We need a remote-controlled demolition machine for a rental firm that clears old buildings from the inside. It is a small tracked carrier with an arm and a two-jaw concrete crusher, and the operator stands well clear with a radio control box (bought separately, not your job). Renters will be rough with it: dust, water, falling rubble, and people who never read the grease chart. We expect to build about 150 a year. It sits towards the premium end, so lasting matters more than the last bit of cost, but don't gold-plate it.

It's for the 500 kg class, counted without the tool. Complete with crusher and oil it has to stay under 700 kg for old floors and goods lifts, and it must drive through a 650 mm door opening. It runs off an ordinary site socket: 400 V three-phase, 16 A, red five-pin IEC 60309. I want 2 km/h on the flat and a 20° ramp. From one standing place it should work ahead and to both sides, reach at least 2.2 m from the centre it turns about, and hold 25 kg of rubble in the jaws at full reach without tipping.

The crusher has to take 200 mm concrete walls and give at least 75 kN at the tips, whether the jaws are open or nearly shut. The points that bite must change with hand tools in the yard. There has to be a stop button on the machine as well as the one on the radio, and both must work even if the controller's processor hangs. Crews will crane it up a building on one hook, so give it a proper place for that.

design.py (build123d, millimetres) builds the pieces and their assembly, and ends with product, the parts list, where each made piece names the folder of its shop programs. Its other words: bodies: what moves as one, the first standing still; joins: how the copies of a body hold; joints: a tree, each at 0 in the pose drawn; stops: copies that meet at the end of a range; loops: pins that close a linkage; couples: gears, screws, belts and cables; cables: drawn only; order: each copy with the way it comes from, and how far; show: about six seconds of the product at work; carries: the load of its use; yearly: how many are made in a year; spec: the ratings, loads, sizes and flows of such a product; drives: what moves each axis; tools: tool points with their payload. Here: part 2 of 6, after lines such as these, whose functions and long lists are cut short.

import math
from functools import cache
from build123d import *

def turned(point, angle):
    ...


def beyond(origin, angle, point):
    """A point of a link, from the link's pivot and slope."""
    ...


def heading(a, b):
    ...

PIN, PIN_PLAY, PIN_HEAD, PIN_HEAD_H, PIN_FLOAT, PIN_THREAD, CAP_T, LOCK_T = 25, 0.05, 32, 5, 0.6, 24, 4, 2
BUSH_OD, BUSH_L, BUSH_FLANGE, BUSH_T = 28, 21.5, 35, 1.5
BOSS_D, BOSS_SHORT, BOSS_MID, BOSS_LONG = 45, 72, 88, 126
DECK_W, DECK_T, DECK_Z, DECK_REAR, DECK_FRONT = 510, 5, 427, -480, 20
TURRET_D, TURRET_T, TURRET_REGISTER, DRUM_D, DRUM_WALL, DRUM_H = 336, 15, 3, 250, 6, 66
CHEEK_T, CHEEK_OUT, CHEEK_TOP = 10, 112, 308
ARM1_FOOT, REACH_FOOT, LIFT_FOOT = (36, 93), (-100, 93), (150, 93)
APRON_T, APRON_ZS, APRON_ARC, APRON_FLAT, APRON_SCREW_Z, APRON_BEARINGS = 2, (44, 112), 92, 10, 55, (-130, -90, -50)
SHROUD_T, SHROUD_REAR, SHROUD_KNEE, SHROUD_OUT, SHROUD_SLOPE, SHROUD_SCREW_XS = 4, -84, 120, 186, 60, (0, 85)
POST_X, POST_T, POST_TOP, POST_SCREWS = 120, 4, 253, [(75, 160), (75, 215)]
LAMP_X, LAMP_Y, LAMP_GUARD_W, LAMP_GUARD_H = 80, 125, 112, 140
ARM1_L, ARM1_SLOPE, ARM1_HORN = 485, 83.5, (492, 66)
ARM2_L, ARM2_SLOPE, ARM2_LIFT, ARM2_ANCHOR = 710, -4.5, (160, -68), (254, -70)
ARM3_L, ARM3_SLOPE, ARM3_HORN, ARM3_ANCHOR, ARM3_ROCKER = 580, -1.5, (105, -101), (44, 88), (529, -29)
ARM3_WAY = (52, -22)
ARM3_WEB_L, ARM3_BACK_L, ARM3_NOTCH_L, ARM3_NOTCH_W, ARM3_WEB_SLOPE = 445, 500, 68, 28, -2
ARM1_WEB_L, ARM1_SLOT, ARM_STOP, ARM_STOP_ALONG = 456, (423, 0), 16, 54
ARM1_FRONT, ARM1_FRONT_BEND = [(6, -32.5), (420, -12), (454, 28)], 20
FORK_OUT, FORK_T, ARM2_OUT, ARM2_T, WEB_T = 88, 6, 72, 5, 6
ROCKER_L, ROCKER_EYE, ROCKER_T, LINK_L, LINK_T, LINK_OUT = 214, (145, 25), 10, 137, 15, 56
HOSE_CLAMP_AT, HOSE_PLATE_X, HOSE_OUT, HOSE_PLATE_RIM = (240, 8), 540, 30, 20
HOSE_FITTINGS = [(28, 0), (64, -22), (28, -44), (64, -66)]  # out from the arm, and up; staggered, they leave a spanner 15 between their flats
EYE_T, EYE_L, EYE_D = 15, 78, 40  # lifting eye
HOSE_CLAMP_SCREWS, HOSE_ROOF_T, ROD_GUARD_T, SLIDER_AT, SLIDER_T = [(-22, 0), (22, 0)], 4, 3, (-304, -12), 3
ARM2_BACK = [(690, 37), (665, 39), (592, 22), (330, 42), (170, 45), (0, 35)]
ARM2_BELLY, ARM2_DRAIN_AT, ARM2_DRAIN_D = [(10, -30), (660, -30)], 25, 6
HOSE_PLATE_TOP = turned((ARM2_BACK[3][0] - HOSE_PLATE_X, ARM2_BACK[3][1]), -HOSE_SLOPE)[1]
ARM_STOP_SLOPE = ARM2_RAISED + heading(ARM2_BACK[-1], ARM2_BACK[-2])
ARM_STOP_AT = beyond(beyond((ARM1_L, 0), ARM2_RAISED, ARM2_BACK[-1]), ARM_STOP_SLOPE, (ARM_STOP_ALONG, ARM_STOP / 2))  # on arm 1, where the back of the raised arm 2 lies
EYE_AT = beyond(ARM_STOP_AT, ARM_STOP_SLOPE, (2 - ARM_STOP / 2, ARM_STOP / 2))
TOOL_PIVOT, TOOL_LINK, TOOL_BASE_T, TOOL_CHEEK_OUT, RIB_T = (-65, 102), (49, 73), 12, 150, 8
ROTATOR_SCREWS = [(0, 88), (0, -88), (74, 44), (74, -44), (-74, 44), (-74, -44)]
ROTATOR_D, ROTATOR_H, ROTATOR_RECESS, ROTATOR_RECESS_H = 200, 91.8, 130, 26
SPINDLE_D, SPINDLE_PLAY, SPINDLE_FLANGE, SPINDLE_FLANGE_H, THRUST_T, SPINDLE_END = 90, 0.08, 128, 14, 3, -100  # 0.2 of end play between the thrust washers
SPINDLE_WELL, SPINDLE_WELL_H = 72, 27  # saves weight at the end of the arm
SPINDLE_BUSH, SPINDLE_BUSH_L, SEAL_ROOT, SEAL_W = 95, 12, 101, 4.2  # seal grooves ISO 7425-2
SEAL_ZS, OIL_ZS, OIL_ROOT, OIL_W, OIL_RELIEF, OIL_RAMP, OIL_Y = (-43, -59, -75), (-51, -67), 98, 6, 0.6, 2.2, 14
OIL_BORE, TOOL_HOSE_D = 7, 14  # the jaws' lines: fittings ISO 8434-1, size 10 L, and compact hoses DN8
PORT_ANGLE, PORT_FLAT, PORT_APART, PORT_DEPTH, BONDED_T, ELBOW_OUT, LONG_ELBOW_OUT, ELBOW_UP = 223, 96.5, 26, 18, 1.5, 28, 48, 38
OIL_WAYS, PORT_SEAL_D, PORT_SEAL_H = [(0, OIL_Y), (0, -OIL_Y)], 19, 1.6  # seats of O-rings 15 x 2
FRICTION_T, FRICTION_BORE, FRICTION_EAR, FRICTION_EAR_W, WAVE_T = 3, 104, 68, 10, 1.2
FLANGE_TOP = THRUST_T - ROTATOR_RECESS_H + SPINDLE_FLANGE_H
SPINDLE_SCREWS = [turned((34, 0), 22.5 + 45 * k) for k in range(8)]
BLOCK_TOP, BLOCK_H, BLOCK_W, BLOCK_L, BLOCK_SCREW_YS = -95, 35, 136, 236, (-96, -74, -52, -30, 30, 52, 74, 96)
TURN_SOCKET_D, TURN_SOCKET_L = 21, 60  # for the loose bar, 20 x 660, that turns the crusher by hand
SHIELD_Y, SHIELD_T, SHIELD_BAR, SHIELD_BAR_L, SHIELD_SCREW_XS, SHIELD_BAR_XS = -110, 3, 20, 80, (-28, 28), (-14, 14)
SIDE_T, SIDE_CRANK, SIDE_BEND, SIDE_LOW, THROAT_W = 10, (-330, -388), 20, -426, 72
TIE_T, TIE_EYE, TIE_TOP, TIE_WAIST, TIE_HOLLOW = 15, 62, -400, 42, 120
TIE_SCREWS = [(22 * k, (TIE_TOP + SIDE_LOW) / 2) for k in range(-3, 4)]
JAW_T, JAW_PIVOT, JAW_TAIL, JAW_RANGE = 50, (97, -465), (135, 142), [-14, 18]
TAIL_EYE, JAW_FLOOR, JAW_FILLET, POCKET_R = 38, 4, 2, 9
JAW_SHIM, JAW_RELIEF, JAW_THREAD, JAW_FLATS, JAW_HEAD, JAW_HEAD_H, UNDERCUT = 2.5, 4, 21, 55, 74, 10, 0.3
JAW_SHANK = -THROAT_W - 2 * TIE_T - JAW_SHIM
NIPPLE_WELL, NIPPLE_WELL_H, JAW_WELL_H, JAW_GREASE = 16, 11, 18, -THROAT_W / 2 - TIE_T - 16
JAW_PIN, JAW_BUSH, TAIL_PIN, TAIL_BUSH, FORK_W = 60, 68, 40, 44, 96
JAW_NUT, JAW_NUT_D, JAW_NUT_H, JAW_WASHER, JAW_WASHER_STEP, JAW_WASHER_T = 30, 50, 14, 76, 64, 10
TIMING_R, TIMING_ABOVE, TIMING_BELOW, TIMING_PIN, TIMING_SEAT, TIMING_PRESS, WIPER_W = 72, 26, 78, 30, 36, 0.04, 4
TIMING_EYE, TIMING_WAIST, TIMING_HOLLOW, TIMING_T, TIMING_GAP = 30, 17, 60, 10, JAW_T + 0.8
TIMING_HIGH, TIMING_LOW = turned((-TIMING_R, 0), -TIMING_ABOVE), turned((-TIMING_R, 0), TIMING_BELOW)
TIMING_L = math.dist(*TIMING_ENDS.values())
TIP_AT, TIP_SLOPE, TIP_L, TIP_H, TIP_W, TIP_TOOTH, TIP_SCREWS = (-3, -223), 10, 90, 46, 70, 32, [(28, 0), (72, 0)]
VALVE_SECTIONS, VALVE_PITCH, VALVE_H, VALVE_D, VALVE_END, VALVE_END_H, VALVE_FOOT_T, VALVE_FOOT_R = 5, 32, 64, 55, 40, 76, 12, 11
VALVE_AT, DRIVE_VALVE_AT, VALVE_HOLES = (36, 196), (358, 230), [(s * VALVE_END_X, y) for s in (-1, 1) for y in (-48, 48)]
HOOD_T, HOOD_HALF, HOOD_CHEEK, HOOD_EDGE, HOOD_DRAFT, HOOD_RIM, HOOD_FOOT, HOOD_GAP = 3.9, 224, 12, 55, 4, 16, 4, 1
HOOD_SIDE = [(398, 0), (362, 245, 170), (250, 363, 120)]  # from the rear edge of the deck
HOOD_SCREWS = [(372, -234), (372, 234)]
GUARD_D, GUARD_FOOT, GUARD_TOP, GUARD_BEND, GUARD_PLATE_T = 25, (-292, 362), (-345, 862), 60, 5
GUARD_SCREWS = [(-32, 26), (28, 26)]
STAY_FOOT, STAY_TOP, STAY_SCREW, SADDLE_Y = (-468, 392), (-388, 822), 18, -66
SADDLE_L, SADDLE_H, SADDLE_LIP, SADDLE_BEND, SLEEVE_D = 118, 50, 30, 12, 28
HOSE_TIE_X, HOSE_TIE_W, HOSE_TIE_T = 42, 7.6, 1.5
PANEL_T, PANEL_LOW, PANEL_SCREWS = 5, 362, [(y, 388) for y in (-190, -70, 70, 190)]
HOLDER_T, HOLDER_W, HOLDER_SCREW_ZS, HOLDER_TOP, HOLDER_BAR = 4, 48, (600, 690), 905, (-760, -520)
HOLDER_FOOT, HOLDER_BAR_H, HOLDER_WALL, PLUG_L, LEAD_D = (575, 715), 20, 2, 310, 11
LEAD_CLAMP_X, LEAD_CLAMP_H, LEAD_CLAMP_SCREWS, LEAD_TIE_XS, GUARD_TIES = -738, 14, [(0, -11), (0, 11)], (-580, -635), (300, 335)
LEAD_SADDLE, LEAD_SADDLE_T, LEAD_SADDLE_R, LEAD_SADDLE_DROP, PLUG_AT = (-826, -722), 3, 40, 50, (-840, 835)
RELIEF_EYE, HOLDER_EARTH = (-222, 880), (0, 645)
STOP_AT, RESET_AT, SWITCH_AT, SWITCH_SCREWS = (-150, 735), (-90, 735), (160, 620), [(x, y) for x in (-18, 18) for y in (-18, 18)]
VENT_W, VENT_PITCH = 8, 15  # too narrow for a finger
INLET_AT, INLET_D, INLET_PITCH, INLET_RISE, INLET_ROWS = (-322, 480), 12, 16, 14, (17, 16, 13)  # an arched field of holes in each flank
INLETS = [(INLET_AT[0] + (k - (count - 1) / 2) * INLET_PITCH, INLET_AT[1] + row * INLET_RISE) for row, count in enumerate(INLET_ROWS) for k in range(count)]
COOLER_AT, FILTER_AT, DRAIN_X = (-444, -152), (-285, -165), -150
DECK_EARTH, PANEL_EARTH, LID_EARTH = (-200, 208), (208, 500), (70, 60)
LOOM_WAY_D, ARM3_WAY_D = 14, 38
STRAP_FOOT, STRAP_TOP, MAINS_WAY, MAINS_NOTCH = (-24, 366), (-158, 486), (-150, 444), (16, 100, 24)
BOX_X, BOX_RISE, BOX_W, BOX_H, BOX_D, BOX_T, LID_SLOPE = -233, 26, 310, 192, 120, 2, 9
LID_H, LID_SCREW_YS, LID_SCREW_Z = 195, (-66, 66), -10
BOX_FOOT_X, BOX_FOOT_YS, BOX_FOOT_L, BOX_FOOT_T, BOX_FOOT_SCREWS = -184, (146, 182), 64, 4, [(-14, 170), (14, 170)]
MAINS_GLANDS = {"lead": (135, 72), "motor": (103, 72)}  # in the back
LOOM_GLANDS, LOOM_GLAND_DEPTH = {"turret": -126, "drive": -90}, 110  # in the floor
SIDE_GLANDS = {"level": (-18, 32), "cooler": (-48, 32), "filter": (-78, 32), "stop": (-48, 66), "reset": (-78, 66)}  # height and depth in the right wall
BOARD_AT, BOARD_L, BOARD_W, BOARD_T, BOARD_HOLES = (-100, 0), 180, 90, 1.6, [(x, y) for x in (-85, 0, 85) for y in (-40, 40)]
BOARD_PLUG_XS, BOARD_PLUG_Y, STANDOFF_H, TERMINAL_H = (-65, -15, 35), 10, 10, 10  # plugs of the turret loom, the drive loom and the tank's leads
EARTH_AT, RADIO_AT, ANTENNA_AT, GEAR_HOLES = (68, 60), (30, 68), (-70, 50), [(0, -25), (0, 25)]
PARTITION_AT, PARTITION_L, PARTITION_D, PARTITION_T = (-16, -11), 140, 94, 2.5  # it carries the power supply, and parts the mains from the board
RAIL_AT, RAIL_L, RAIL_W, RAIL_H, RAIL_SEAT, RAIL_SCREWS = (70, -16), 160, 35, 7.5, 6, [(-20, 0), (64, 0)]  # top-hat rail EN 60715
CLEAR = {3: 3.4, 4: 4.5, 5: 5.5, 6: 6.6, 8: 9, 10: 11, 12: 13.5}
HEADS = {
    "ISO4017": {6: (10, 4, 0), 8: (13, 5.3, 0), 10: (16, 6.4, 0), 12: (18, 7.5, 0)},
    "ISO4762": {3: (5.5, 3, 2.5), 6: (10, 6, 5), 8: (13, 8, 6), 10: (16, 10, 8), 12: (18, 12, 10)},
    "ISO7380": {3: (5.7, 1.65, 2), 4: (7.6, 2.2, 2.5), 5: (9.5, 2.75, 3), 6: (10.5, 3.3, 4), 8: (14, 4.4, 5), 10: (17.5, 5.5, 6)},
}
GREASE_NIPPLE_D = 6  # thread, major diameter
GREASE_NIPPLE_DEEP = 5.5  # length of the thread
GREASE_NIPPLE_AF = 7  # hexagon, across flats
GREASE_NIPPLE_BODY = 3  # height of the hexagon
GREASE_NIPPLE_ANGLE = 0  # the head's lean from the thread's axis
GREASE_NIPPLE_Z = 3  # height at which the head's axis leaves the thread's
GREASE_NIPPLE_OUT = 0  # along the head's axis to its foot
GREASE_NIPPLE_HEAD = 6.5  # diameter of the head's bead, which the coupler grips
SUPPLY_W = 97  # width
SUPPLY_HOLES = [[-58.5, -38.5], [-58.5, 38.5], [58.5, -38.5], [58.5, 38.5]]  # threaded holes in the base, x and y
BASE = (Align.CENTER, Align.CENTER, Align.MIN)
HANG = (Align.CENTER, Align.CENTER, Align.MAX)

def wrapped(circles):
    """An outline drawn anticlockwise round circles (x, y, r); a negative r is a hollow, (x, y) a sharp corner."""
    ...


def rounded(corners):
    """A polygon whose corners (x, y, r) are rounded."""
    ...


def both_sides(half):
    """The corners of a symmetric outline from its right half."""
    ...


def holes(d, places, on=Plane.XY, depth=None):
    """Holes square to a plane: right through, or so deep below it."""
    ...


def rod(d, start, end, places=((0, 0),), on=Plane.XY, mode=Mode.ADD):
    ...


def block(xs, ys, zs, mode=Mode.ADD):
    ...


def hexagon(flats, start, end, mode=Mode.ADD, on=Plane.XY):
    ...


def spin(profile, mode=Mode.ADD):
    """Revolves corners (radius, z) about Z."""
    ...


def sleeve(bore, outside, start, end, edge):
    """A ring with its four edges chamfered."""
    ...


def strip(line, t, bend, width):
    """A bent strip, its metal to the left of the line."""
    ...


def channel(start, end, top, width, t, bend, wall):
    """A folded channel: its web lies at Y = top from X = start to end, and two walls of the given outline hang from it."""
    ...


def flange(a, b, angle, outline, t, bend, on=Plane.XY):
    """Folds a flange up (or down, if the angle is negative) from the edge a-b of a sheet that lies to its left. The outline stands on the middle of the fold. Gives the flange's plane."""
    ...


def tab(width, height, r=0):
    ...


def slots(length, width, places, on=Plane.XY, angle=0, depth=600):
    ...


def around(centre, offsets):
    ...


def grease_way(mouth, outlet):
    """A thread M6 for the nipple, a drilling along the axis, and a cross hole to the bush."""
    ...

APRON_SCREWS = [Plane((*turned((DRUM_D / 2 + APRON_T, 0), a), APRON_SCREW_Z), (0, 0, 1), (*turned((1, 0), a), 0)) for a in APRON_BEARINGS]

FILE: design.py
def make_turret_apron():
    """Rolled; it carries the drum's wall on up to the valves, and keeps rubble from their lower coils."""
    r = DRUM_D / 2
    end = turned((APRON_FLAT, -r), APRON_ARC / 2)
    with BuildPart() as rolled:
        strip([end, (0, -r / math.cos(math.radians(APRON_ARC / 2))), (-end[0], end[1])], APRON_T, r, APRON_ZS[1] - APRON_ZS[0])
    with BuildPart() as apron:
        add(Pos(0, 0, sum(APRON_ZS) / 2) * rolled.part)
        for seat in APRON_SCREWS:
            holes(CLEAR[6], [(0, 0)], seat.offset(1), DRUM_WALL)
    return apron.part


def make_turret_cheek():
    lug = ARM1_FOOT[1] - DRUM_H
    with BuildPart() as cheek:
        extrude(wrapped([(-96, 0), (96, 0), (96, DRUM_H), (*LIFT_FOOT, lug), (142, 162, -30), (112, CHEEK_TOP), (-30, CHEEK_TOP), (-115, 175, -45), (*REACH_FOOT, lug), (-96, DRUM_H)]), CHEEK_T)
        holes(PIN, [REACH_FOOT, ARM1_FOOT, LIFT_FOOT])
        holes(8, POST_SCREWS)
        holes(6, [(CHEEK_T / 2, x) for x in SHROUD_SCREW_XS], Plane.ZX.offset(CHEEK_TOP), 15)
    return cheek.part


def make_valve_bracket():
    """A frame on the right cheek, which is too narrow for the arm's valves"""
    x, y = VALVE_HOLES[-1]
    with BuildPart() as bracket:
        with BuildSketch():
            RectangleRounded(2 * (x + VALVE_FOOT_R), 2 * (y + VALVE_FOOT_R), VALVE_FOOT_R)
            RectangleRounded(2 * (x - VALVE_FOOT_R), 2 * (y - VALVE_FOOT_R), VALVE_FOOT_R, mode=Mode.SUBTRACT)
        extrude(amount=CHEEK_T)
        holes(8, VALVE_HOLES)
    return bracket.part


def make_valve_shroud():
    t, bend, inner = SHROUD_T, 4, -CHEEK_OUT / 2 + CHEEK_T + 1
    outer, wall_end = t + bend - SHROUD_OUT, 44
    with BuildPart() as shroud:
        extrude(rounded([(SHROUD_REAR, outer), (wall_end, outer), (wall_end, -112, 10), (SHROUD_KNEE - 20, -112, 10), (SHROUD_KNEE - 20, -SHROUD_OUT), (SHROUD_KNEE, -SHROUD_OUT), (SHROUD_KNEE, inner), (SHROUD_REAR, inner, 10)]), t)
        wall = flange((SHROUD_REAR, outer), (wall_end, outer), -90, rounded([(-64, 0), (64, 0), (30, 152, 12), (-64, 152, 8)]), t, bend)
        for k in range(5):
            slots(70 - 4 * k, 13, [(12 - 8 * k, 26 + 26 * k)], wall, -12, t + 1)
        half = (inner + SHROUD_OUT) / 2
        front = flange((SHROUD_KNEE, -SHROUD_OUT), (SHROUD_KNEE, inner), -SHROUD_SLOPE, rounded([(-half, 0), (half, 0), (half, 104, 40), (half - 30, 154, 16), (-half, 154, 10)]), t, bend)
        for k, length in enumerate((106, 106, 98, 82)):
            slots(length, 15, [((length - 106) / 2, 52 + 27 * k)], front, 0, t + 1)
        holes(CLEAR[6], [(x, (CHEEK_T - CHEEK_OUT) / 2) for x in SHROUD_SCREW_XS])
    return shroud.part


def make_lamp_post():
    t, bend = POST_T, 4
    inner, top, edges = CHEEK_OUT / 2 + t + bend, POST_TOP - t - bend, (LAMP_Y - LAMP_GUARD_W / 2, LAMP_Y + LAMP_GUARD_W / 2)
    with BuildPart() as post:
        extrude(rounded([(inner, 4, 4), (122, 4, 8), (128, 150, 60), (edges[1], top - 14), (edges[1], top), (inner, top)]), t)
        side = flange((inner, top - 10), (inner, 136), -90, tab(top - 146, 60, 8), t, bend)
        block((inner - 1, inner + 2), (132, 136), (0, t), Mode.SUBTRACT)  # bend relief
        flange((edges[1], top), (edges[0], top), -90, tab(LAMP_GUARD_W, 80), t, bend)
        holes(CLEAR[8], [(z, x - POST_X + t) for x, z in POST_SCREWS], Plane.YZ)
        holes(CLEAR[8], [(LAMP_X - POST_X + t, LAMP_Y)], Plane.ZX)
        holes(14, [(96, 40)])
    return post.part


def make_lamp_grille():
    top = LAMP_GUARD_H - POST_T
    with BuildPart() as grille:
        with BuildSketch():
            add(rounded([(-45, 0), (32, 0), (50, top - 17), (50, top), (-45, top)]))
            with Locations((-4, 66)):
                with GridLocations(18, 20, 4, 6):
                    Rectangle(14, 16, mode=Mode.SUBTRACT)
        extrude(amount=POST_T)
    return grille.part


def make_lamp_roof():
    with BuildPart() as roof:
        extrude(rounded([(-45, -LAMP_GUARD_W / 2), (56, -LAMP_GUARD_W / 2, 6), (56, LAMP_GUARD_W / 2, 6), (-45, LAMP_GUARD_W / 2)]), POST_T)
    return roof.part


# ---------------------------------------------------------------- arms


def make_first_arm_side():
    with BuildPart() as side:
        extrude(wrapped([(0, 0, 34), (ARM1_L, 0, 30), (*ARM_STOP_AT, 14), (*beyond(EYE_AT, ARM_STOP_SLOPE, (ARM_STOP / 2, EYE_T / 2)), 16), (*ARM1_HORN, 27), (375, 156, -120)]), FORK_T)
        holes(BOSS_D + 0.3, [(0, 0)])
        holes(PIN, [(ARM1_L, 0), ARM1_HORN])
        slots(56, 14, [ARM1_SLOT])
    return side.part


def make_first_arm_web():
    with BuildPart() as web:
        Box(ARM1_WEB_L, WEB_T, FORK_OUT - 2 * FORK_T, align=(Align.MIN, Align.CENTER, Align.CENTER))
    return web.part


def make_first_arm_front():
    """Folded back under the shoulder and welded to the rear web, it closes the box that carries the slewing torque"""
    with BuildPart() as web:
        strip(ARM1_FRONT, WEB_T, ARM1_FRONT_BEND, FORK_OUT - 2 * FORK_T)
    return web.part


def make_arm_stop():
    with BuildPart() as stop:
        Box(ARM_STOP, ARM_STOP, FORK_OUT - 2 * FORK_T)
    return stop.part


def make_lifting_eye():
    """Welded between the sides of arm 1, and to its stop; with the arm folded the machine hangs from it. Twice its weight, 12 kN, gives 100 MPa in the ring"""
    half = FORK_OUT / 2 - FORK_T
    with BuildPart() as eye:
        extrude(wrapped([(-half, 0), (half, 0), (0, EYE_L - half, half)]), EYE_T)
        holes(EYE_D, [(0, EYE_L - half)])
    return eye.part


def make_second_arm_side():
    with BuildPart() as side:
        extrude(wrapped([(0, 0, 35), (60, -91, -60), (*ARM2_LIFT, 32), (*ARM2_ANCHOR, 32), (325, -60, -30), (ARM2_L, 0, 34), *ARM2_BACK[:-1]]), ARM2_T)
        holes(BOSS_D + 0.3, [(0, 0), (ARM2_L, 0)])
        holes(PIN, [ARM2_LIFT, ARM2_ANCHOR])
        holes(5, around(HOSE_CLAMP_AT, HOSE_CLAMP_SCREWS))
    return side.part


def onto_elbow(fold):
    """The end of a web of arm 2 that runs on from its last fold until it lies on the elbow's boss."""
    elbow, r = (ARM2_L, 0), BOSS_D / 2 + ARM2_T
    return beyond(elbow, heading(elbow, fold) - math.copysign(math.degrees(math.acos(r / math.dist(elbow, fold))), fold[1]), (r, 0))


def make_second_arm_back():
    line = [(x, y - 1) for x, y in ARM2_BACK[1:]]
    with BuildPart() as web:
        strip([onto_elbow(line[0]), *line], ARM2_T, 20, ARM2_OUT - 2 * ARM2_T)
    return web.part


def make_second_arm_belly():
    fold, end = ARM2_BELLY[-1], onto_elbow(ARM2_BELLY[-1])
    slope = heading(fold, end)
    with BuildPart() as web:
        strip([*ARM2_BELLY, end], ARM2_T, 20, ARM2_OUT - 2 * ARM2_T)
        holes(ARM2_DRAIN_D, [(0, 0)], Plane((*beyond(fold, slope, (ARM2_DRAIN_AT, 0)), 0), z_dir=(*turned((0, 1), slope), 0)))
    return web.part


def make_hose_plate():
    out, low = HOSE_FITTINGS[-1][0] + HOSE_PLATE_RIM, HOSE_FITTINGS[-1][1] - HOSE_PLATE_RIM
    with BuildPart() as plate:
        extrude(rounded([(0, low + HOSE_PLATE_RIM, 5), (out - 2 * HOSE_PLATE_RIM, low, 10), (out, low, HOSE_PLATE_RIM), (out, -10, HOSE_PLATE_RIM), (HOSE_OUT + HOSE_PLATE_RIM, HOSE_PLATE_TOP, 3), (0, HOSE_PLATE_TOP, 3)]), FORK_T)
        holes(20.5, HOSE_FITTINGS)
    return plate.part


def make_hose_roof():
    """Lies on the edge of arm 2, over its hoses and couplings."""
    edge, eave = ARM2_OUT / 2, ARM2_OUT / 2 + HOSE_OUT + HOSE_PLATE_RIM
    with BuildPart() as roof:
        extrude(rounded([(-66, edge - ARM2_T), (255, edge - ARM2_T), (255, edge + 0.5), (326, edge + 0.5), (296, eave, 20), (100, eave, 200), (-66, edge + 6, 4)]), HOSE_ROOF_T)
    return roof.part


def make_third_arm_side():
    with BuildPart() as side:
        extrude(wrapped([(0, 0, 39), (25, -88, -36), (*ARM3_HORN, 33), (180, -92, -38), (*ARM3_ROCKER, 37), (ARM3_L, 0, 32), (515, 68, -60), (150, 83, -62), (*ARM3_ANCHOR, 30)]), FORK_T)
        holes(BOSS_D + 0.3, [ARM3_ROCKER, (ARM3_L, 0)])
        holes(PIN, [(0, 0), ARM3_HORN, ARM3_ANCHOR])
        holes(ARM3_WAY_D, [ARM3_WAY])
    return side.part


def make_third_arm_web():
    with BuildPart() as web:
        Box(ARM3_WEB_L, WEB_T, FORK_OUT - 2 * FORK_T, align=(Align.MIN, Align.CENTER, Align.CENTER))
    return web.part


def make_third_arm_back():
    """The tilt cylinder's hoses rise through the notch in its end"""
    with BuildPart() as web:
        Box(ARM3_BACK_L, WEB_T, FORK_OUT - 2 * FORK_T, align=(Align.MIN, Align.CENTER, Align.CENTER))
        slots(2 * ARM3_NOTCH_L, ARM3_NOTCH_W, [(0, 0)], Plane.XZ)
    return web.part


def make_rocker():
    with BuildPart() as rocker:
        extrude(wrapped([(0, 0, 28), (62, -8, -31), (ROCKER_L, 0, 29), (82, 26, 64)]), ROCKER_T)
        holes(PIN, [(0, 0), ROCKER_EYE, (ROCKER_L, 0)])
    return rocker.part


def make_link_plate():
    with BuildPart() as plate:
        extrude(wrapped([(0, 0, 30), (LINK_L / 2, -94, -80), (LINK_L, 0, 30), (LINK_L / 2, 94, -80)]), LINK_T)
        holes(BOSS_D + 0.3, [(0, 0), (LINK_L, 0)])
    return plate.part

def make_rod_guard():
    with BuildPart() as guard:
        channel(-318, -22, 32, 64, ROD_GUARD_T, 4, rounded([(-318, 25), (-318, -20, 5), (-60, -20, 10), (-26, 12), (-22, 25)]))
        holes(CLEAR[6], [(z, -31) for z in (-12, 12)], Plane.ZX)
        holes(CLEAR[5], [SLIDER_AT])
    return guard.part


def make_guard_slider():
    """Guides the guard's free end along the barrel."""
    with BuildPart() as slider:
        extrude(wrapped([(0, 0, 9), (0, 24, 9)]), SLIDER_T)
        holes(5, [(0, 0)])
    return slider.part


def make_tool_cheek():
    with BuildPart() as cheek:
        extrude(wrapped([(-92, TOOL_BASE_T), (84, TOOL_BASE_T), (*TOOL_LINK, 33), (*TOOL_PIVOT, 28)]), CHEEK_T)
        holes(PIN, [TOOL_PIVOT, TOOL_LINK])
    return cheek.part


def make_tool_rib():
    with BuildPart() as rib:
        extrude(rounded([(0, 0), (26, 0), (26, 8), (6, 58), (0, 58)]), RIB_T)
    return rib.part


def make_tool_base():
    with BuildPart() as plate:
        extrude(rounded([(-118, -113, 16), (104, -108, 55), (104, 108, 55), (-118, 113, 16), (-118, 58), (-96, 58, 6), (-96, -58, 6), (-118, -58)]), TOOL_BASE_T)
        holes(CLEAR[10], ROTATOR_SCREWS)
        ways = [oil_port(k).offset(BONDED_T + ELBOW_OUT).origin for k in range(2)]
        extrude(wrapped([(way.X, way.Y, 9) for way in ways]), TOOL_BASE_T, mode=Mode.SUBTRACT)  # the tool's hoses pass here
    return plate.part


# ---------------------------------------------------------------- crusher


def oil_port(k):
    return Plane((*turned((PORT_FLAT, (0.5 - k) * PORT_APART), PORT_ANGLE), OIL_ZS[k]), (0, 0, 1), (*turned((1, 0), PORT_ANGLE), 0))


def make_rotator_housing():
    """A bush at each end of the bore carries the spindle; between them lie three seals and two oil galleries."""
    r, bore, seat, recess = ROTATOR_D / 2, SPINDLE_D / 2 + 0.15, SPINDLE_BUSH / 2, ROTATOR_RECESS / 2
    upper, lower = -ROTATOR_RECESS_H - SPINDLE_BUSH_L, SPINDLE_BUSH_L - ROTATOR_H
    with BuildPart() as housing:
        outside = [(seat + 0.5, -ROTATOR_H), (r - 2, -ROTATOR_H), (r, 2 - ROTATOR_H), (r, -1), (r - 1, 0), (recess + 1, 0), (recess, -1), (recess, -ROTATOR_RECESS_H)]
        spin([*outside, (seat + 0.5, -ROTATOR_RECESS_H), (seat, -ROTATOR_RECESS_H - 0.5), (seat, upper), (bore, upper), (bore, lower), (seat, lower), (seat, 0.5 - ROTATOR_H)])
        for zs, root, width in ((SEAL_ZS, SEAL_ROOT, SEAL_W), (OIL_ZS, OIL_ROOT, OIL_W)):
            with Locations(*[(0, 0, z) for z in zs]):
                Cylinder(root / 2, width, mode=Mode.SUBTRACT)
        slots(2 * FRICTION_EAR + FRICTION_EAR_W, FRICTION_EAR_W, [(0, 0)], depth=2 - FLANGE_TOP)
        holes(10, ROTATOR_SCREWS, depth=26)
        with Locations(oil_port(0)):
            Box(ROTATOR_D, ROTATOR_D, 10, align=BASE, mode=Mode.SUBTRACT)
        for k in range(2):
            holes(14, [(0, 0)], oil_port(k), PORT_DEPTH)  # ports ISO 9974-1, M14 x 1.5, sealed on the flat
            holes(OIL_BORE, [(0, 0)], oil_port(k), PORT_FLAT - bore + 5)
            with Locations(oil_port(k).offset(-PORT_DEPTH)):
                Cone(2.5, 6.25, 2.25, align=HANG, mode=Mode.SUBTRACT)
    return housing.part


def make_rotator_spindle():
    """The cross holes open in ramped reliefs, so that their edges don't touch the seals as it goes in."""
    r, under, rim = (SPINDLE_D - SPINDLE_PLAY) / 2, FLANGE_TOP - SPINDLE_FLANGE_H, SPINDLE_FLANGE / 2
    with BuildPart() as spindle:
        relief = [(r, -OIL_W / 2 - OIL_RAMP), (r - OIL_RELIEF, -OIL_W / 2), (r - OIL_RELIEF, OIL_W / 2), (r, OIL_W / 2 + OIL_RAMP)]
        shank = [corner for z in sorted(OIL_ZS) for corner in around((0, z), relief)]
        spin([(0, SPINDLE_END), (r - 1, SPINDLE_END), (r, SPINDLE_END + 2.5), *shank, (r, under), (rim, under), (rim, FLANGE_TOP - 1), (rim - 1, FLANGE_TOP), (0, FLANGE_TOP)])
        rod(SPINDLE_WELL, FLANGE_TOP - SPINDLE_WELL_H, FLANGE_TOP, mode=Mode.SUBTRACT)
        rod(10, SPINDLE_END, SPINDLE_END + 23, SPINDLE_SCREWS, mode=Mode.SUBTRACT)
        for s, z in zip((1, -1), OIL_ZS):
            rod(8, SPINDLE_END, z + 6, [(0, s * OIL_Y)], mode=Mode.SUBTRACT)
            rod(OIL_BORE, s * OIL_Y, s * r, [(z, 0)], Plane.ZX, Mode.SUBTRACT)
    return spindle.part


def make_thrust_washer():
    with BuildPart() as washer:
        Cylinder(ROTATOR_RECESS / 2 - 0.15, THRUST_T, align=BASE)
        holes(SPINDLE_D + 0.3, [(0, 0)])
    return washer.part


def make_friction_ring():
    """Its ears lie in the housing, and a wave spring presses it on the spindle with 900 N. With washer and seals, about 35 N m hold the crusher where it is turned to, against 4 of unbalance"""
    with BuildPart() as ring:
        with BuildSketch():
            Circle(ROTATOR_RECESS / 2 - 0.3)
            SlotOverall(2 * FRICTION_EAR + FRICTION_EAR_W - 0.6, FRICTION_EAR_W - 0.3)
        extrude(amount=FRICTION_T)
        holes(FRICTION_BORE, [(0, 0)])
    return ring.part


def make_head_block():
    with BuildPart() as head:
        Box(BLOCK_W, BLOCK_L, BLOCK_H, align=HANG)
        holes(SPINDLE_D, [(0, 0)], depth=BLOCK_TOP - SPINDLE_END)
        chamfer(head.edges().filter_by(GeomType.CIRCLE).sort_by(Axis.Z)[-1], 0.5)
        holes(CLEAR[10], SPINDLE_SCREWS)
        holes(14, OIL_WAYS)  # ports ISO 9974-1, M14 x 1.5
        rod(6, -BLOCK_H, 16 - BLOCK_H, [(x, SHIELD_Y + SHIELD_BAR / 2) for x in SHIELD_BAR_XS], mode=Mode.SUBTRACT)
        rod(TURN_SOCKET_D, BLOCK_L / 2 - TURN_SOCKET_L, BLOCK_L / 2, [(-BLOCK_H / 2, 0)], Plane.ZX, Mode.SUBTRACT)
        holes(PORT_SEAL_D, OIL_WAYS, depth=BLOCK_TOP - SPINDLE_END + PORT_SEAL_H)
        for s in (-1, 1):
            rod(10, s * BLOCK_W / 2, s * (BLOCK_W / 2 - 28), [(y, -BLOCK_H / 2) for y in BLOCK_SCREW_YS], Plane.YZ, Mode.SUBTRACT)
    return head.part


def make_shield_bar():
    with BuildPart() as bar:
        Box(SHIELD_BAR_L, SHIELD_BAR, SHIELD_BAR)
        holes(CLEAR[6], [(x, 0) for x in SHIELD_BAR_XS])
        holes(5, [(x, 0) for x in SHIELD_SCREW_XS], Plane.XZ)
    return bar.part


def make_hose_shield():
    """Keeps rubble off the hose ends under the head block."""
    half = BLOCK_W / 2 - 2
    with BuildPart() as shield:
        extrude(rounded([(-half, SHIELD_BAR / 2 - 1), (-half, -52, 5), (half, -SHIELD_BAR / 2, 5), (half, SHIELD_BAR / 2 - 1)]), SHIELD_T)
        holes(CLEAR[5], [(x, 0) for x in SHIELD_SCREW_XS])
    return shield.part


def make_crusher_plate():
    """Cranked in below the cylinder, to lie on the tie. It carries the jaws' weight and the arm's push, and none of the bite."""
    tie = THROAT_W / 2 + TIE_T
    with BuildPart() as cranked:
        strip([(SIDE_LOW - SIDE_T, tie), (SIDE_CRANK[1], tie), (SIDE_CRANK[0], BLOCK_W / 2), (0, BLOCK_W / 2)], SIDE_T, SIDE_BEND, 2 * BLOCK_L)
    with BuildPart() as plate:
        extrude(rounded(both_sides([(BLOCK_L / 2, SIDE_LOW, 16), (BLOCK_L / 2, BLOCK_TOP, 4)])), BLOCK_W)
        add(Plane.YZ * cranked.part, mode=Mode.INTERSECT)
        holes(CLEAR[10], [(y, BLOCK_TOP - BLOCK_H / 2) for y in BLOCK_SCREW_YS] + TIE_SCREWS)
    return plate.part


def make_pivot_tie():
    """One on each side joins the pivots in a straight line, and covers the timing link.

    Its bores see 500 MPa in a stalled bite at the tips, and 690 at the worst, wide open in the throat; the plate yields at 1200.
    """
    with BuildPart() as tie:
        extrude(wrapped([(0, JAW_PIVOT[1] - TIE_WAIST - TIE_HOLLOW, -TIE_HOLLOW), *both_sides([(*JAW_PIVOT, TIE_EYE), (JAW_PIVOT[0], TIE_TOP - 30, 30)])]), TIE_T)
        holes(JAW_PIN, both_sides([JAW_PIVOT]))
        chamfer([e for e in tie.edges().group_by(Axis.Z)[-1] if e.is_closed], 1)
        holes(10, TIE_SCREWS)
        holes(NIPPLE_WELL + 2, [beyond(JAW_PIVOT, JAW_RANGE[1], TIMING_HIGH)])  # with the jaws open, the upper timing pin is greased through here
    return tie.part


def jaw_arm(hub, timing):
    """Quenched wear plate, milled all over, so that no flame-cut edge is left to start a crack."""
    nose = lambda point: beyond(TIP_AT, TIP_SLOPE, point)
    extrude(wrapped([*hub, (*nose((8, 27)), 8), (*nose((12, -32)), 12), (22, -182, 80), (-132, 20, 330), (*JAW_TAIL, TAIL_EYE)]), JAW_T)
    holes(JAW_BUSH, [(0, 0)])
    holes(TAIL_BUSH, [JAW_TAIL])
    holes(TIMING_SEAT, [timing])
    chamfer([e for e in edges().filter_by(GeomType.CIRCLE).group_by(Axis.Z)[-1] if e.is_closed], 1)
    holes(10.2, map(nose, TIP_SCREWS))


def jaw_pockets(rear, pockets):
    """Pockets in the rear face, which looks up or down Z, keep a jaw light enough for the arm; its hub stays solid, and ribs brace its back"""
    floor, toe = JAW_T / 2 + rear * (JAW_FLOOR - JAW_T / 2), [(26, -245, 10), (61, -231, 10)]
    for corners in [*pockets, toe]:
        extrude(Pos(0, 0, floor) * wrapped(corners), JAW_T, (0, 0, rear), mode=Mode.SUBTRACT)
    fillet(edges().filter_by_position(Axis.Z, floor - 1, floor + 1), JAW_FILLET)


def make_jaw():
    with BuildPart() as jaw:
        jaw_arm([(36, 116, -53), (-4, -4, 60), (-15, -69, 34), (-50, -152, -50)], TIMING_LOW)
        tail = [(60, 26, POCKET_R), (175, 37, 15), (166, 108, 12)]
        back = [(60, 2, POCKET_R), (54, -22, POCKET_R), (154, -80, 20), (181, 7, POCKET_R)]
        throat = [(23, -109, 20), (120, -99, POCKET_R), (40, -55, 20)]
        heel = [(36, -142, POCKET_R), (88, -180, 25), (150, -117, POCKET_R)]
        nose = [(18, -197, 10), (51, -199, POCKET_R), (23, -167, POCKET_R)]
        jaw_pockets(1, [tail, back, throat, heel, nose])
    return jaw.part


def make_counter_jaw():
    with BuildPart() as jaw:
        jaw_arm([(32, 114, -58), (-64, 30, 34), (-4, -12, 60), (-62, -136, -67)], TIMING_HIGH)
        tail = [(65, 29, POCKET_R), (175, 4, 15), (166, 106, 12)]
        back = [(64, 4, POCKET_R), (40, -51, POCKET_R), (142, -108, 20), (178, -28, POCKET_R)]
        throat = [(42, -120, 20), (102, -123, POCKET_R), (2, -63, 15)]
        heel = [(52, -154, POCKET_R), (88, -180, 25), (136, -143, POCKET_R)]
        nose = [(18, -196, 10), (52, -198, POCKET_R), (26, -160, POCKET_R)]
        jaw_pockets(-1, [tail, back, throat, heel, nose])
    return jaw.part


def make_timing_link():
    """One on each face of the jaws crosses from above one pivot to below the other, so that both close alike. The ties keep them on their pins.

    A bite 30 degrees askew in the throat puts 150 kN on the pair: 820 MPa at their bores, and 120 on the bushes in the jaws
    """
    hollow = TIMING_WAIST + TIMING_HOLLOW
    with BuildPart() as link:
        extrude(wrapped([(0, 0, TIMING_EYE), (TIMING_L / 2, -hollow, -TIMING_HOLLOW), (TIMING_L, 0, TIMING_EYE), (TIMING_L / 3, hollow, -TIMING_HOLLOW)]), TIMING_T)
        holes(TIMING_PIN, [(0, 0), (TIMING_L, 0)])
    return link.part


def make_timing_pin():
    """Hardened and ground. Its far end is pressed into the link, so that it turns only in the jaw's bush."""
    r, seat, end = (TIMING_PIN - PIN_PLAY) / 2, (TIMING_PIN + TIMING_PRESS) / 2, TIMING_GAP / 2 + TIMING_T
    with BuildPart() as pin:
        spin([(0, -end), (seat - 0.5, -end), (seat, 0.5 - end), (seat, -TIMING_GAP / 2 - 1), (r, -TIMING_GAP / 2), (r, end - 1), (r - 1, end), (0, end)])
        rod(NIPPLE_WELL, end - NIPPLE_WELL_H, end, mode=Mode.SUBTRACT)
        grease_way(end - NIPPLE_WELL_H, 0)
    return pin.part


def make_jaw_tip():
    """A hardened shoe with an upright tooth; X points into the jaw from its face."""
    gap = JAW_T / 2 + 0.1
    with BuildPart() as tip:
        side = [(-TIP_TOOTH, -1.5), (-19, -18, 12), (-19, -TIP_W / 2, 5), (TIP_L, -TIP_W / 2, 4), (TIP_L, -gap), (0, -gap)]
        extrude(rounded(side + [(c[0], -c[1], *c[2:]) for c in reversed(side)]), TIP_H / 2, both=True)
        slots(34, 17, [(8.5, s * (gap - 8.5)) for s in (-1, 1)])  # relief for the jaw's edges
        holes(10, TIP_SCREWS, Plane.XZ)
        holes(10.2, TIP_SCREWS, Plane.XZ, TIP_W)
    return tip.part


def make_jaw_spacer():
    with BuildPart() as spacer:
        sleeve(JAW_PIN + 0.2, JAW_BUSH + 5, 0, (THROAT_W - JAW_T) / 2 - 0.1, 0.5)
    return spacer.part


def make_jaw_bolt():
    """The nut draws its washer against the shoulder; shims under the washer take up the ties' tolerance, and leave the jaw 0.2 of end play. The shank is hardened and ground."""
    r, crest, neck = (JAW_PIN - PIN_PLAY) / 2, JAW_NUT / 2, JAW_SHANK - JAW_RELIEF
    end, head = neck - JAW_THREAD, JAW_HEAD / 2
    with BuildPart() as bolt:
        stud = [(0, end), (crest - 1.5, end), (crest, end + 1.5), (crest, neck), (crest - 1.2, neck), (crest - 1.2, JAW_SHANK)]
        shank = [(r - 1, JAW_SHANK), (r, JAW_SHANK + 1), (r, -3), (r - UNDERCUT, -3), (r - UNDERCUT, 0)]
        spin([*stud, *shank, (head, 0), (head, JAW_HEAD_H - 2), (head - 2, JAW_HEAD_H), (0, JAW_HEAD_H)])
        for s in (-1, 1):
            block((s * JAW_FLATS / 2, s * JAW_HEAD), (-head, head), (3, JAW_HEAD_H), Mode.SUBTRACT)
        rod(NIPPLE_WELL, end, end + JAW_WELL_H, mode=Mode.SUBTRACT)  # the nipple lies sunk, out of harm's way
        grease_way(end + JAW_WELL_H, JAW_GREASE)
    return bolt.part


def make_jaw_washer():
    bore, step, rim, half = JAW_NUT / 2 + 0.1, JAW_WASHER_STEP / 2, JAW_WASHER / 2, JAW_WASHER_T / 2
    with BuildPart() as washer:
        outside = [(rim - 0.5, 0), (rim, 0.5), (rim, half - 0.5), (rim - 0.5, half), (step, half), (step, JAW_WASHER_T - 0.5), (step - 0.5, JAW_WASHER_T)]
        spin([*outside, (bore + 0.5, JAW_WASHER_T), (bore, JAW_WASHER_T - 0.5), (bore, 0.5), (bore + 0.5, 0)])
    return washer.part


# ---------------------------------------------------------------- hood, guards and electrical box


def hood_body(inset, rear):
    """The hood's outside, or with inset its inside, from x = rear forward."""
    lean, top = math.tan(math.radians(HOOD_DRAFT)), HOOD_SIDE[-1][1]
    crown = [(-90, -40), beyond(HOOD_SIDE[0], heading(HOOD_SIDE[1], HOOD_SIDE[0]), (40, 0)), *HOOD_SIDE[1:], (-90, top)]
    cheek = [(-90, -40), (345, -40), (262, 135, 300), (110, 250, 220), (-90, 262)]
    lumps = []
    for side, half, edge in ((crown, HOOD_HALF, HOOD_EDGE), (cheek, HOOD_HALF + HOOD_CHEEK, 24)):
        with BuildPart() as lump:
            with BuildSketch(Plane.XZ):
                add(rounded(side))
                if inset:
                    offset(amount=-inset, kind=Kind.INTERSECTION)
            extrude(amount=300, both=True)
            extrude(Plane.YZ * rounded(both_sides([(half - inset + 50 * lean, -50), (half - inset - 400 * lean, 400)])), 500, both=True, mode=Mode.INTERSECT)
            flanks = [f for f in lump.faces() if abs(f.normal_at().Y) > 0.9]
            fillet([e for f in flanks for e in f.edges() if e.center().Z > 0 and e.center().X > -80], edge - inset)
        lumps.append(lump.part)
    with BuildPart() as body:
        add(lumps)
        block((rear, 500), (-300, 300), (0, 400), Mode.INTERSECT)
    return body.part


def foot_of(body, z):
    """The edges along which a body rises from its rim."""
    return next(f for f in body.faces().filter_by(Axis.Z) if abs(f.center().Z - z) < 0.01).inner_wires()[0].edges()


def make_hood():
    half = HOOD_HALF + HOOD_CHEEK + HOOD_RIM
    skins = []
    for inset in (0, HOOD_T):
        with BuildPart() as skin:
            add(hood_body(inset, -20))
            block((-50, 450), (-300, 300), (-10, HOOD_T - inset))
            fillet(foot_of(skin.part, HOOD_T - inset), HOOD_FOOT + inset)
        skins.append(skin.part)
    with BuildPart() as hood:
        add(skins[0])
        block((HOOD_GAP, HOOD_SIDE[0][0] + HOOD_RIM), (-half, half), (0, 400), Mode.INTERSECT)
        add(skins[1], mode=Mode.SUBTRACT)
        holes(8, HOOD_SCREWS)
        flank = Plane((-DECK_REAR, 0, -DECK_Z), (1, 0, 0), (0, -1, 0))
        holes(8, [STRAP_TOP], flank)
        holes(INLET_D, INLETS, flank)  # the cooling air comes in here
        with Locations((MAINS_WAY[0] - DECK_REAR, -half)):
            Box(*MAINS_NOTCH, align=BASE, mode=Mode.SUBTRACT)  # open below, so that the hood lifts off the mains lead
    return hood.part


def make_rear_panel():
    top = DECK_Z + HOOD_SIDE[-1][1]
    lean = math.tan(math.radians(HOOD_DRAFT))
    with BuildPart() as panel:
        wide = HOOD_HALF + HOOD_CHEEK
        extrude(rounded(both_sides([(wide, PANEL_LOW, 10), (wide, DECK_Z), (wide - 245 * lean, DECK_Z + 245), (HOOD_HALF - 262 * lean, DECK_Z + 262), (HOOD_HALF - (top - DECK_Z) * lean, top, HOOD_EDGE)])), PANEL_T)
        holes(CLEAR[8], PANEL_SCREWS)
        holes(CLEAR[8], [(0, z) for z in HOLDER_SCREW_ZS])
        holes(22.3, [STOP_AT, RESET_AT])
        holes(10, [SWITCH_AT])
        holes(CLEAR[4], around(SWITCH_AT, SWITCH_SCREWS))
        holes(CLEAR[6], [PANEL_EARTH, HOLDER_EARTH])
        rows = [DECK_Z + 40 + VENT_PITCH * k for k in range(14)]
        slots(84, VENT_W, [(COOLER_AT[1], z) for z in rows])  # the cooler blows out here
        slots(64, VENT_W, [(70, z) for z in rows] + [(70, DECK_Z + 305 + VENT_PITCH * k) for k in range(3)])
    return panel.part


def make_holder_foot():
    with BuildPart() as foot:
        block((-HOLDER_W / 2, HOLDER_W / 2), HOLDER_FOOT, (0, HOLDER_T))
        holes(CLEAR[8], [(0, z) for z in HOLDER_SCREW_ZS])
        holes(CLEAR[6], [HOLDER_EARTH])
    return foot.part


def make_holder_side():
    low, high = HOLDER_FOOT
    with BuildPart() as side:
        extrude(rounded([(0, low), (0, high), (-26, high, 10), (-176, HOLDER_TOP + 10, 8), (-281, HOLDER_TOP + 10, 12), (-26, low, 10)]), HOLDER_T)
        holes(8, [RELIEF_EYE])
    return side.part


def make_holder_bar():
    with BuildPart() as bar:
        with BuildSketch(Plane.YZ):
            RectangleRounded(HOLDER_W - 2 * HOLDER_T, HOLDER_BAR_H, 2 * HOLDER_WALL)
            offset(amount=-HOLDER_WALL, mode=Mode.SUBTRACT)
        extrude(amount=HOLDER_BAR[1] - HOLDER_BAR[0])
        holes(CLEAR[5], around((LEAD_CLAMP_X - HOLDER_BAR[0], 0), LEAD_CLAMP_SCREWS))
    return bar.part


def make_lead_saddle():
    """Rolled; the mains lead hangs over it, and touches no edge beyond its clamp."""
    with BuildPart() as saddle:
        strip([(LEAD_SADDLE[0], -LEAD_SADDLE_DROP), (LEAD_SADDLE[0], 0), (LEAD_SADDLE[1], 0)], LEAD_SADDLE_T, LEAD_SADDLE_R, HOLDER_W - 2 * HOLDER_T)
        holes(CLEAR[5], around((LEAD_CLAMP_X, 0), LEAD_CLAMP_SCREWS), Plane.XZ)
    return saddle.part


GUARD_HALF, GUARD_H, GUARD_WALL = DECK_W / 2 + GUARD_PLATE_T + GUARD_D / 2, round(math.dist(GUARD_FOOT, GUARD_TOP)), 2.5
STAY_L = round(math.dist(STAY_FOOT, STAY_TOP)) + 8


def make_guard_hoop():
    with BuildPart() as hoop:
        with BuildLine():
            FilletPolyline((-GUARD_HALF, 0), (-GUARD_HALF, GUARD_H), (GUARD_HALF, GUARD_H), (GUARD_HALF, 0), radius=GUARD_BEND)
        with BuildSketch(Plane.XZ):
            with Locations((-GUARD_HALF, 0)):
                Circle(GUARD_D / 2)
                Circle(GUARD_D / 2 - GUARD_WALL, mode=Mode.SUBTRACT)
        sweep()
    return hoop.part


def make_guard_stay():
    with BuildPart() as stay:
        Cylinder(GUARD_D / 2, STAY_L, align=BASE)
        holes(GUARD_D - 2 * GUARD_WALL, [(0, 0)])
        holes(CLEAR[8], [(0, STAY_SCREW)], Plane.XZ)
    return stay.part


def make_stay_end():
    """Fills the stay's foot, so that its screw doesn't crush the tube"""
    with BuildPart() as end:
        Cylinder(GUARD_D / 2 - GUARD_WALL, 2 * STAY_SCREW, align=BASE)
        holes(CLEAR[8], [(0, STAY_SCREW)], Plane.XZ)
    return end.part


def make_guard_foot():
    with BuildPart() as plate:
        extrude(wrapped([(-32, 10, 18), (30, 10, 18), (-4, 48, 38)]), GUARD_PLATE_T)
        holes(CLEAR[8], GUARD_SCREWS)
    return plate.part


def make_guard_gusset():
    hoop, stay = heading(GUARD_FOOT, GUARD_TOP), heading(STAY_FOOT, STAY_TOP)
    with BuildPart() as plate:
        corners = [beyond(GUARD_FOOT, hoop, (u, GUARD_D / 2)) for u in (365, GUARD_H - GUARD_BEND)] + [beyond(STAY_FOOT, stay, (u, -GUARD_D / 2)) for u in (STAY_L - 12, 335)]
        extrude(rounded([(x - STAY_TOP[0], z - STAY_TOP[1]) for x, z in corners]), GUARD_PLATE_T)
    return plate.part


def make_hose_saddle():
    with BuildPart() as saddle:
        strip([(SADDLE_L, SADDLE_H - SADDLE_LIP), (SADDLE_L, SADDLE_H), (0, SADDLE_H), (0, -14)], HOLDER_T, SADDLE_BEND, 70)
        slots(14, 5, [(HOSE_TIE_X - 2.5, 0)], Plane.XZ, 90)
    return saddle.part


LID = Pos(0, 0, BOX_D) * Rot(-LID_SLOPE, 0, 0)


def make_electrical_box():
    """Its four corners are welded shut before coating; they are drawn as folded"""
    t, bend = BOX_T, 2
    x, y = BOX_W / 2 - t - bend, BOX_H / 2 - t - bend
    wall = lambda height: BOX_D - t - bend - height * math.tan(math.radians(LID_SLOPE))
    with BuildPart() as box:
        block((-x, x), (-y, y), (0, t))
        for s in (-1, 1):
            side = [(y - 1, 0), (y - 1, 2), (y + 1.6, 2), (y + 1.6, wall(-s * (y + 1.6))), (-y - 1.6, wall(s * (y + 1.6))), (-y - 1.6, 2), (1 - y, 2), (1 - y, 0)]
            flange((s * x, -s * (y - 1)), (s * x, s * (y - 1)), 90, rounded(side), t, bend)
            flange((s * (x - 1), s * y), (-s * (x - 1), s * y), 90, rounded(both_sides([(x - 1, 0), (x - 1, 2), (x + 1.6, 2), (x + 1.6, wall(s * (BOX_H - t) / 2))])), t, bend)
        holes(CLEAR[3], around(BOARD_AT, [turned(p, 90) for p in BOARD_HOLES]))
        holes(CLEAR[4], around(RAIL_AT, RAIL_SCREWS))
        holes(20.2, MAINS_GLANDS.values())
        rod(20.2, 0, BOX_H, [ANTENNA_AT[::-1]], Plane.ZX, Mode.SUBTRACT)
        rod(16.2, 0, -BOX_H, [(LOOM_GLAND_DEPTH, u) for u in LOOM_GLANDS.values()], Plane.ZX, Mode.SUBTRACT)
        rod(16.2, 0, -BOX_W, SIDE_GLANDS.values(), Plane.YZ, Mode.SUBTRACT)
        rod(CLEAR[4], 0, -BOX_W, around(RADIO_AT, [p[::-1] for p in GEAR_HOLES]), Plane.YZ, Mode.SUBTRACT)
        rod(CLEAR[6], 0, BOX_W, [EARTH_AT], Plane.YZ, Mode.SUBTRACT)
        holes(CLEAR[4], [(y, LID_SCREW_Z) for y in LID_SCREW_YS], Plane(LID * Plane.YZ.location))
    return box.part


def make_box_foot():
    """An angle; its upright leg is welded under the box."""
    heel, toe = BOX_FOOT_YS
    with BuildPart() as foot:
        strip([(heel, BOX_RISE), (heel, 0), (toe, 0)], BOX_FOOT_T, 4, BOX_FOOT_L)
        holes(CLEAR[6], BOX_FOOT_SCREWS, Plane.ZX)
    return foot.part


def make_box_partition():
    """Drawn under the power supply's base. Its edge is welded to the box's back."""
    with BuildPart() as partition:
        block((-PARTITION_L / 2, PARTITION_L / 2), (SUPPLY_W / 2 - PARTITION_D, SUPPLY_W / 2), (0, PARTITION_T))
        fillet(partition.edges().filter_by(Axis.Z).group_by(Axis.Y)[0], 6)
        holes(CLEAR[3], map(tuple, SUPPLY_HOLES))
    return partition.part


def make_box_lid():
    half = BOX_W / 2 + BOX_T
    with BuildPart() as lid:
        strip([(half, -24), (half, 2 + BOX_T), (-half, 2 + BOX_T), (-half, -24)], BOX_T, 2, LID_H)
        holes(CLEAR[4], [(LID_SCREW_Z, y) for y in LID_SCREW_YS], Plane.YZ)
        holes(CLEAR[6], [(LID_EARTH[0], -LID_EARTH[1])], Plane.XZ)
    return lid.part


def make_lid_gasket():
    """Self-adhesive foam; the box's rim squeezes it from 3 to 2."""
    with BuildPart() as gasket:
        with BuildSketch():
            RectangleRounded(BOX_W - 1, LID_H, 3)
            RectangleRounded(BOX_W - 20, LID_H - 20, 3, mode=Mode.SUBTRACT)
        extrude(amount=3)
    return gasket.part


def make_valve_board():
    with BuildPart() as board:
        Box(BOARD_L, BOARD_W, BOARD_T, align=BASE)
        holes(3.2, BOARD_HOLES)
    return board.part


# ---------------------------------------------------------------- bought: fasteners, bushes, bearings


@cache
def make_screw(standard, d, length):
    across, high, key = HEADS[standard][d]
    with BuildPart() as screw:
        if standard == "ISO4017":
            hexagon(across, 0, high)
            spin([(0, 0), (across * 0.6, 0), (across * 0.6, high * 0.8), (across / 2, high), (0, high)], Mode.INTERSECT)
        else:
            crown = [(across / 2, high * 0.9), (across * 0.445, high)] if standard == "ISO4762" else [(across / 2, high * 0.15), (across * 0.454, high * 0.4), (across * 0.2, high)]
            spin([(0, 0), (across / 2, 0), *crown, (0, high)])
            hexagon(key, high * 0.45, high, Mode.SUBTRACT)
        spin([(0, -length), (d / 2 - 0.5, -length), (d / 2, 0.5 - length), (d / 2, 0), (0, 0)])
    return screw.part

def make_nut(d, flats, high):
    with BuildPart() as nut:
        hexagon(flats, 0, high)
        edge = min(flats * 0.06, high * 0.25)
        spin([(d / 2, 0), (flats / 2, 0), (flats * 0.6, edge), (flats * 0.6, high - edge), (flats / 2, high), (d / 2, high)], Mode.INTERSECT)
    return nut.part


def make_grease_nipple_nipple():
    lean = math.radians(GREASE_NIPPLE_ANGLE)
    along = (math.sin(lean), 0, math.cos(lean))
    with BuildPart() as nipple:
        Cylinder(GREASE_NIPPLE_D / 2, GREASE_NIPPLE_DEEP, align=(Align.CENTER, Align.CENTER, Align.MAX))
        chamfer(nipple.edges().group_by(Axis.Z)[0], 0.6)
        with BuildSketch():
            RegularPolygon(GREASE_NIPPLE_AF / 2, 6, major_radius=False, rotation=30)  # a flat faces +x
        extrude(amount=GREASE_NIPPLE_BODY)
        with BuildSketch(Plane(origin=(0, 0, GREASE_NIPPLE_Z), x_dir=(along[2], 0, -along[0]), z_dir=(0, -1, 0))):  # half the head
            f = GREASE_NIPPLE_OUT
            Polygon((0, 0), (3, 0), (3, f), (2.45, f + 1.4), (2.45, f + 2.8), (GREASE_NIPPLE_HEAD / 2, f + 3.8), (GREASE_NIPPLE_HEAD / 2, f + 4.9), (1.6, f + 7.5), (0, f + 7.5), align=None)
        revolve(axis=Axis((0, 0, GREASE_NIPPLE_Z), along))
        with Locations(Plane(origin=(0, 0, GREASE_NIPPLE_Z), x_dir=(along[2], 0, -along[0]), z_dir=along).offset(GREASE_NIPPLE_OUT + 7.5)):
            Cylinder(1, 1, mode=Mode.SUBTRACT)
            with Locations((0, 0, -0.9)):
                Sphere(0.9)  # the ball that closes it
        with Locations((0, 0, -GREASE_NIPPLE_DEEP)):
            Cylinder(1.25, GREASE_NIPPLE_DEEP + GREASE_NIPPLE_Z, align=(Align.CENTER, Align.CENTER, Align.MIN), mode=Mode.SUBTRACT)
    return nipple.part


def make_jaw_nut():
    with BuildPart() as nut:
        sleeve(JAW_NUT, JAW_NUT_D, 0, JAW_NUT_H, 1)
        with PolarLocations(JAW_NUT_D / 2, 4, 45):
            Box(6, 7, JAW_NUT_H, align=BASE, mode=Mode.SUBTRACT)  # for the hook spanner
    return nut.part


def make_wave_spring():
    """Four waves, at its working height; free, it is 3.5 higher."""
    swing = (0.2 - FLANGE_TOP - FRICTION_T - WAVE_T) / 2
    rims = [Edge.make_spline([(*turned((d / 2, 0), a), swing * (1 + math.cos(math.radians(4 * a)))) for a in range(0, 360, 9)], periodic=True) for d in (FRICTION_BORE + 4, ROTATOR_RECESS - 0.6)]
    with BuildPart() as spring:
        extrude(Face.make_surface_from_curves(*rims), WAVE_T, dir=(0, 0, 1))
    return spring.part


def make_washer(bore, outside, t):
    with BuildPart() as washer:
        Cylinder(outside / 2, t, align=BASE)
        holes(bore, [(0, 0)])
    return washer.part


def make_spindle_seal():
    """The slipper and the O-ring behind it are drawn as one"""
    inside, outside, half = SPINDLE_D / 2 - 0.4, SEAL_ROOT / 2 + 0.4, SEAL_W / 2 - 0.1
    with BuildPart() as seal:
        spin([(inside, -half, 1.5), (outside, -half, 1.5), (outside, half, 1.5), (inside, half, 1.5)])
    return seal.part


def make_pin_wiper():
    """Its lip points outward, and lets spent grease out."""
    lip, seat = TIMING_PIN / 2 - 0.3, TIMING_SEAT / 2 + 0.1
    with BuildPart() as wiper:
        spin([(lip + 0.8, 0), (seat, 0), (seat, WIPER_W), (lip, WIPER_W), (lip, WIPER_W - 1)])
    return wiper.part


def make_flanged_bush():
    with BuildPart() as bush:
        spin([(PIN / 2, BUSH_T - BUSH_L), (BUSH_OD / 2 - 0.3, BUSH_T - BUSH_L), (BUSH_OD / 2, BUSH_T - BUSH_L + 0.8), (BUSH_OD / 2, 0), (BUSH_FLANGE / 2, 0), (BUSH_FLANGE / 2, BUSH_T), (PIN / 2, BUSH_T)])
    return bush.part


def make_ring(bore, outside, width):
    with BuildPart() as ring:
        sleeve(bore, outside, 0, width, 0.5)
    return ring.part


def make_o_ring(bore, cord):
    with BuildPart() as ring:
        Torus((bore + cord) / 2, cord / 2)
    return ring.part


def make_grommet(hole, wall):
    r, lip = hole / 2, 1.8
    with BuildPart() as grommet:
        spin([(r - lip, lip, 1), (r - lip, -wall - lip, 1), (r, -wall - lip), (r + lip / 2, -wall), (r, -wall), (r, 0), (r + lip, 0), (r + lip, lip, 1.5)])
    return grommet.part


def make_tube_plug():
    r = GUARD_D / 2 - GUARD_WALL + 0.04
    with BuildPart() as plug:
        ribs = [corner for z in (-9, -6, -3) for corner in ((r - 1.5, z), (r, z + 1), (r, z + 2), (r - 1.5, z + 2))]
        spin([(0, -9), *ribs, (r - 1.5, 0), (GUARD_D / 2, 0), (GUARD_D / 2, 4, 3), (0, 4)])
    return plug.part


def make_bar_plug():
    wide = HOLDER_W - 2 * HOLDER_T
    with BuildPart() as plug:
        for inset, z, t in ((0, 0, 4), (HOLDER_WALL + 1, -10, 10), *[(HOLDER_WALL - 0.04, z, 1) for z in (-9, -6, -3)]):
            with BuildSketch(Plane.XY.offset(z)):
                RectangleRounded(wide - 2 * inset, HOLDER_BAR_H - 2 * inset, 2 * HOLDER_WALL - inset)
            extrude(amount=t)
    return plug.part


def make_cable_tie():
    """Drawn tight round the holder's bar and the lead that lies on it."""
    corner = 2 * HOLDER_WALL
    x, y = HOLDER_W / 2 - HOLDER_T - corner, HOLDER_BAR_H / 2 - corner
    with BuildPart() as tie:
        for t, mode in ((1.5, Mode.ADD), (0, Mode.SUBTRACT)):
            extrude(wrapped([(x, -y, corner + t), (x, y, corner + t), (0, (HOLDER_BAR_H + LEAD_D) / 2, LEAD_D / 2 + t), (-x, y, corner + t), (-x, -y, corner + t)]), 7.6, mode=mode)
        block((-5, 5), (-HOLDER_BAR_H / 2 - 1, -HOLDER_BAR_H / 2 - 8), (-2, 9.6))
    return tie.part


def make_hose_tie():
    """Passes through the saddle's slot and round its lip, and draws the sleeved hoses up against it."""
    corner, sleeve = SADDLE_BEND + HOLDER_T, SLEEVE_D / 2
    with BuildPart() as tie:
        for t, mode in ((HOSE_TIE_T, Mode.ADD), (0, Mode.SUBTRACT)):
            over = [(SADDLE_L, SADDLE_H - SADDLE_LIP, t), (SADDLE_L - corner, SADDLE_H - corner, corner + t), (HOSE_TIE_X, SADDLE_H, t)]
            extrude(wrapped([*over, (HOSE_TIE_X + sleeve, SADDLE_H - HOLDER_T - sleeve, sleeve + t)]), HOSE_TIE_W / 2, both=True, mode=mode)
        block((HOSE_TIE_X + 4, HOSE_TIE_X + 14), (SADDLE_H + 0.5, SADDLE_H + 8), (-6, 6))
    return tie.part


def make_guard_tie():
    """Drawn tight round the guard's tube and the lead beside it."""
    with BuildPart() as tie:
        for t, mode in ((1.5, Mode.ADD), (0, Mode.SUBTRACT)):
            extrude(wrapped([(0, 0, GUARD_D / 2 + t), ((GUARD_D + LEAD_D) / 2, 0, LEAD_D / 2 + t)]), 7.6, mode=mode)
        block((-GUARD_D / 2 - 0.5, -GUARD_D / 2 - 8), (-5, 5), (-2, 9.6))
    return tie.part


def make_blind_nut(d):
    with BuildPart() as nut:
        Cylinder(0.75 * d + 1.5, 2 * d + 3, align=BASE)
        rod(d, 0, 2 * d, mode=Mode.SUBTRACT)
    return nut.part


def make_drain_plug():
    with BuildPart() as plug:
        spin([(0, -12), (6, -12), (7, -11), (7, 0), (9.5, 0), (9.5, 2.5), (9, 3), (0, 3)])
        hexagon(6, -2, 3, Mode.SUBTRACT)
    return plug.part


def make_standoff():
    with BuildPart() as standoff:
        hexagon(5.5, 0, STANDOFF_H)
        holes(3, [(0, 0)])
    return standoff.part
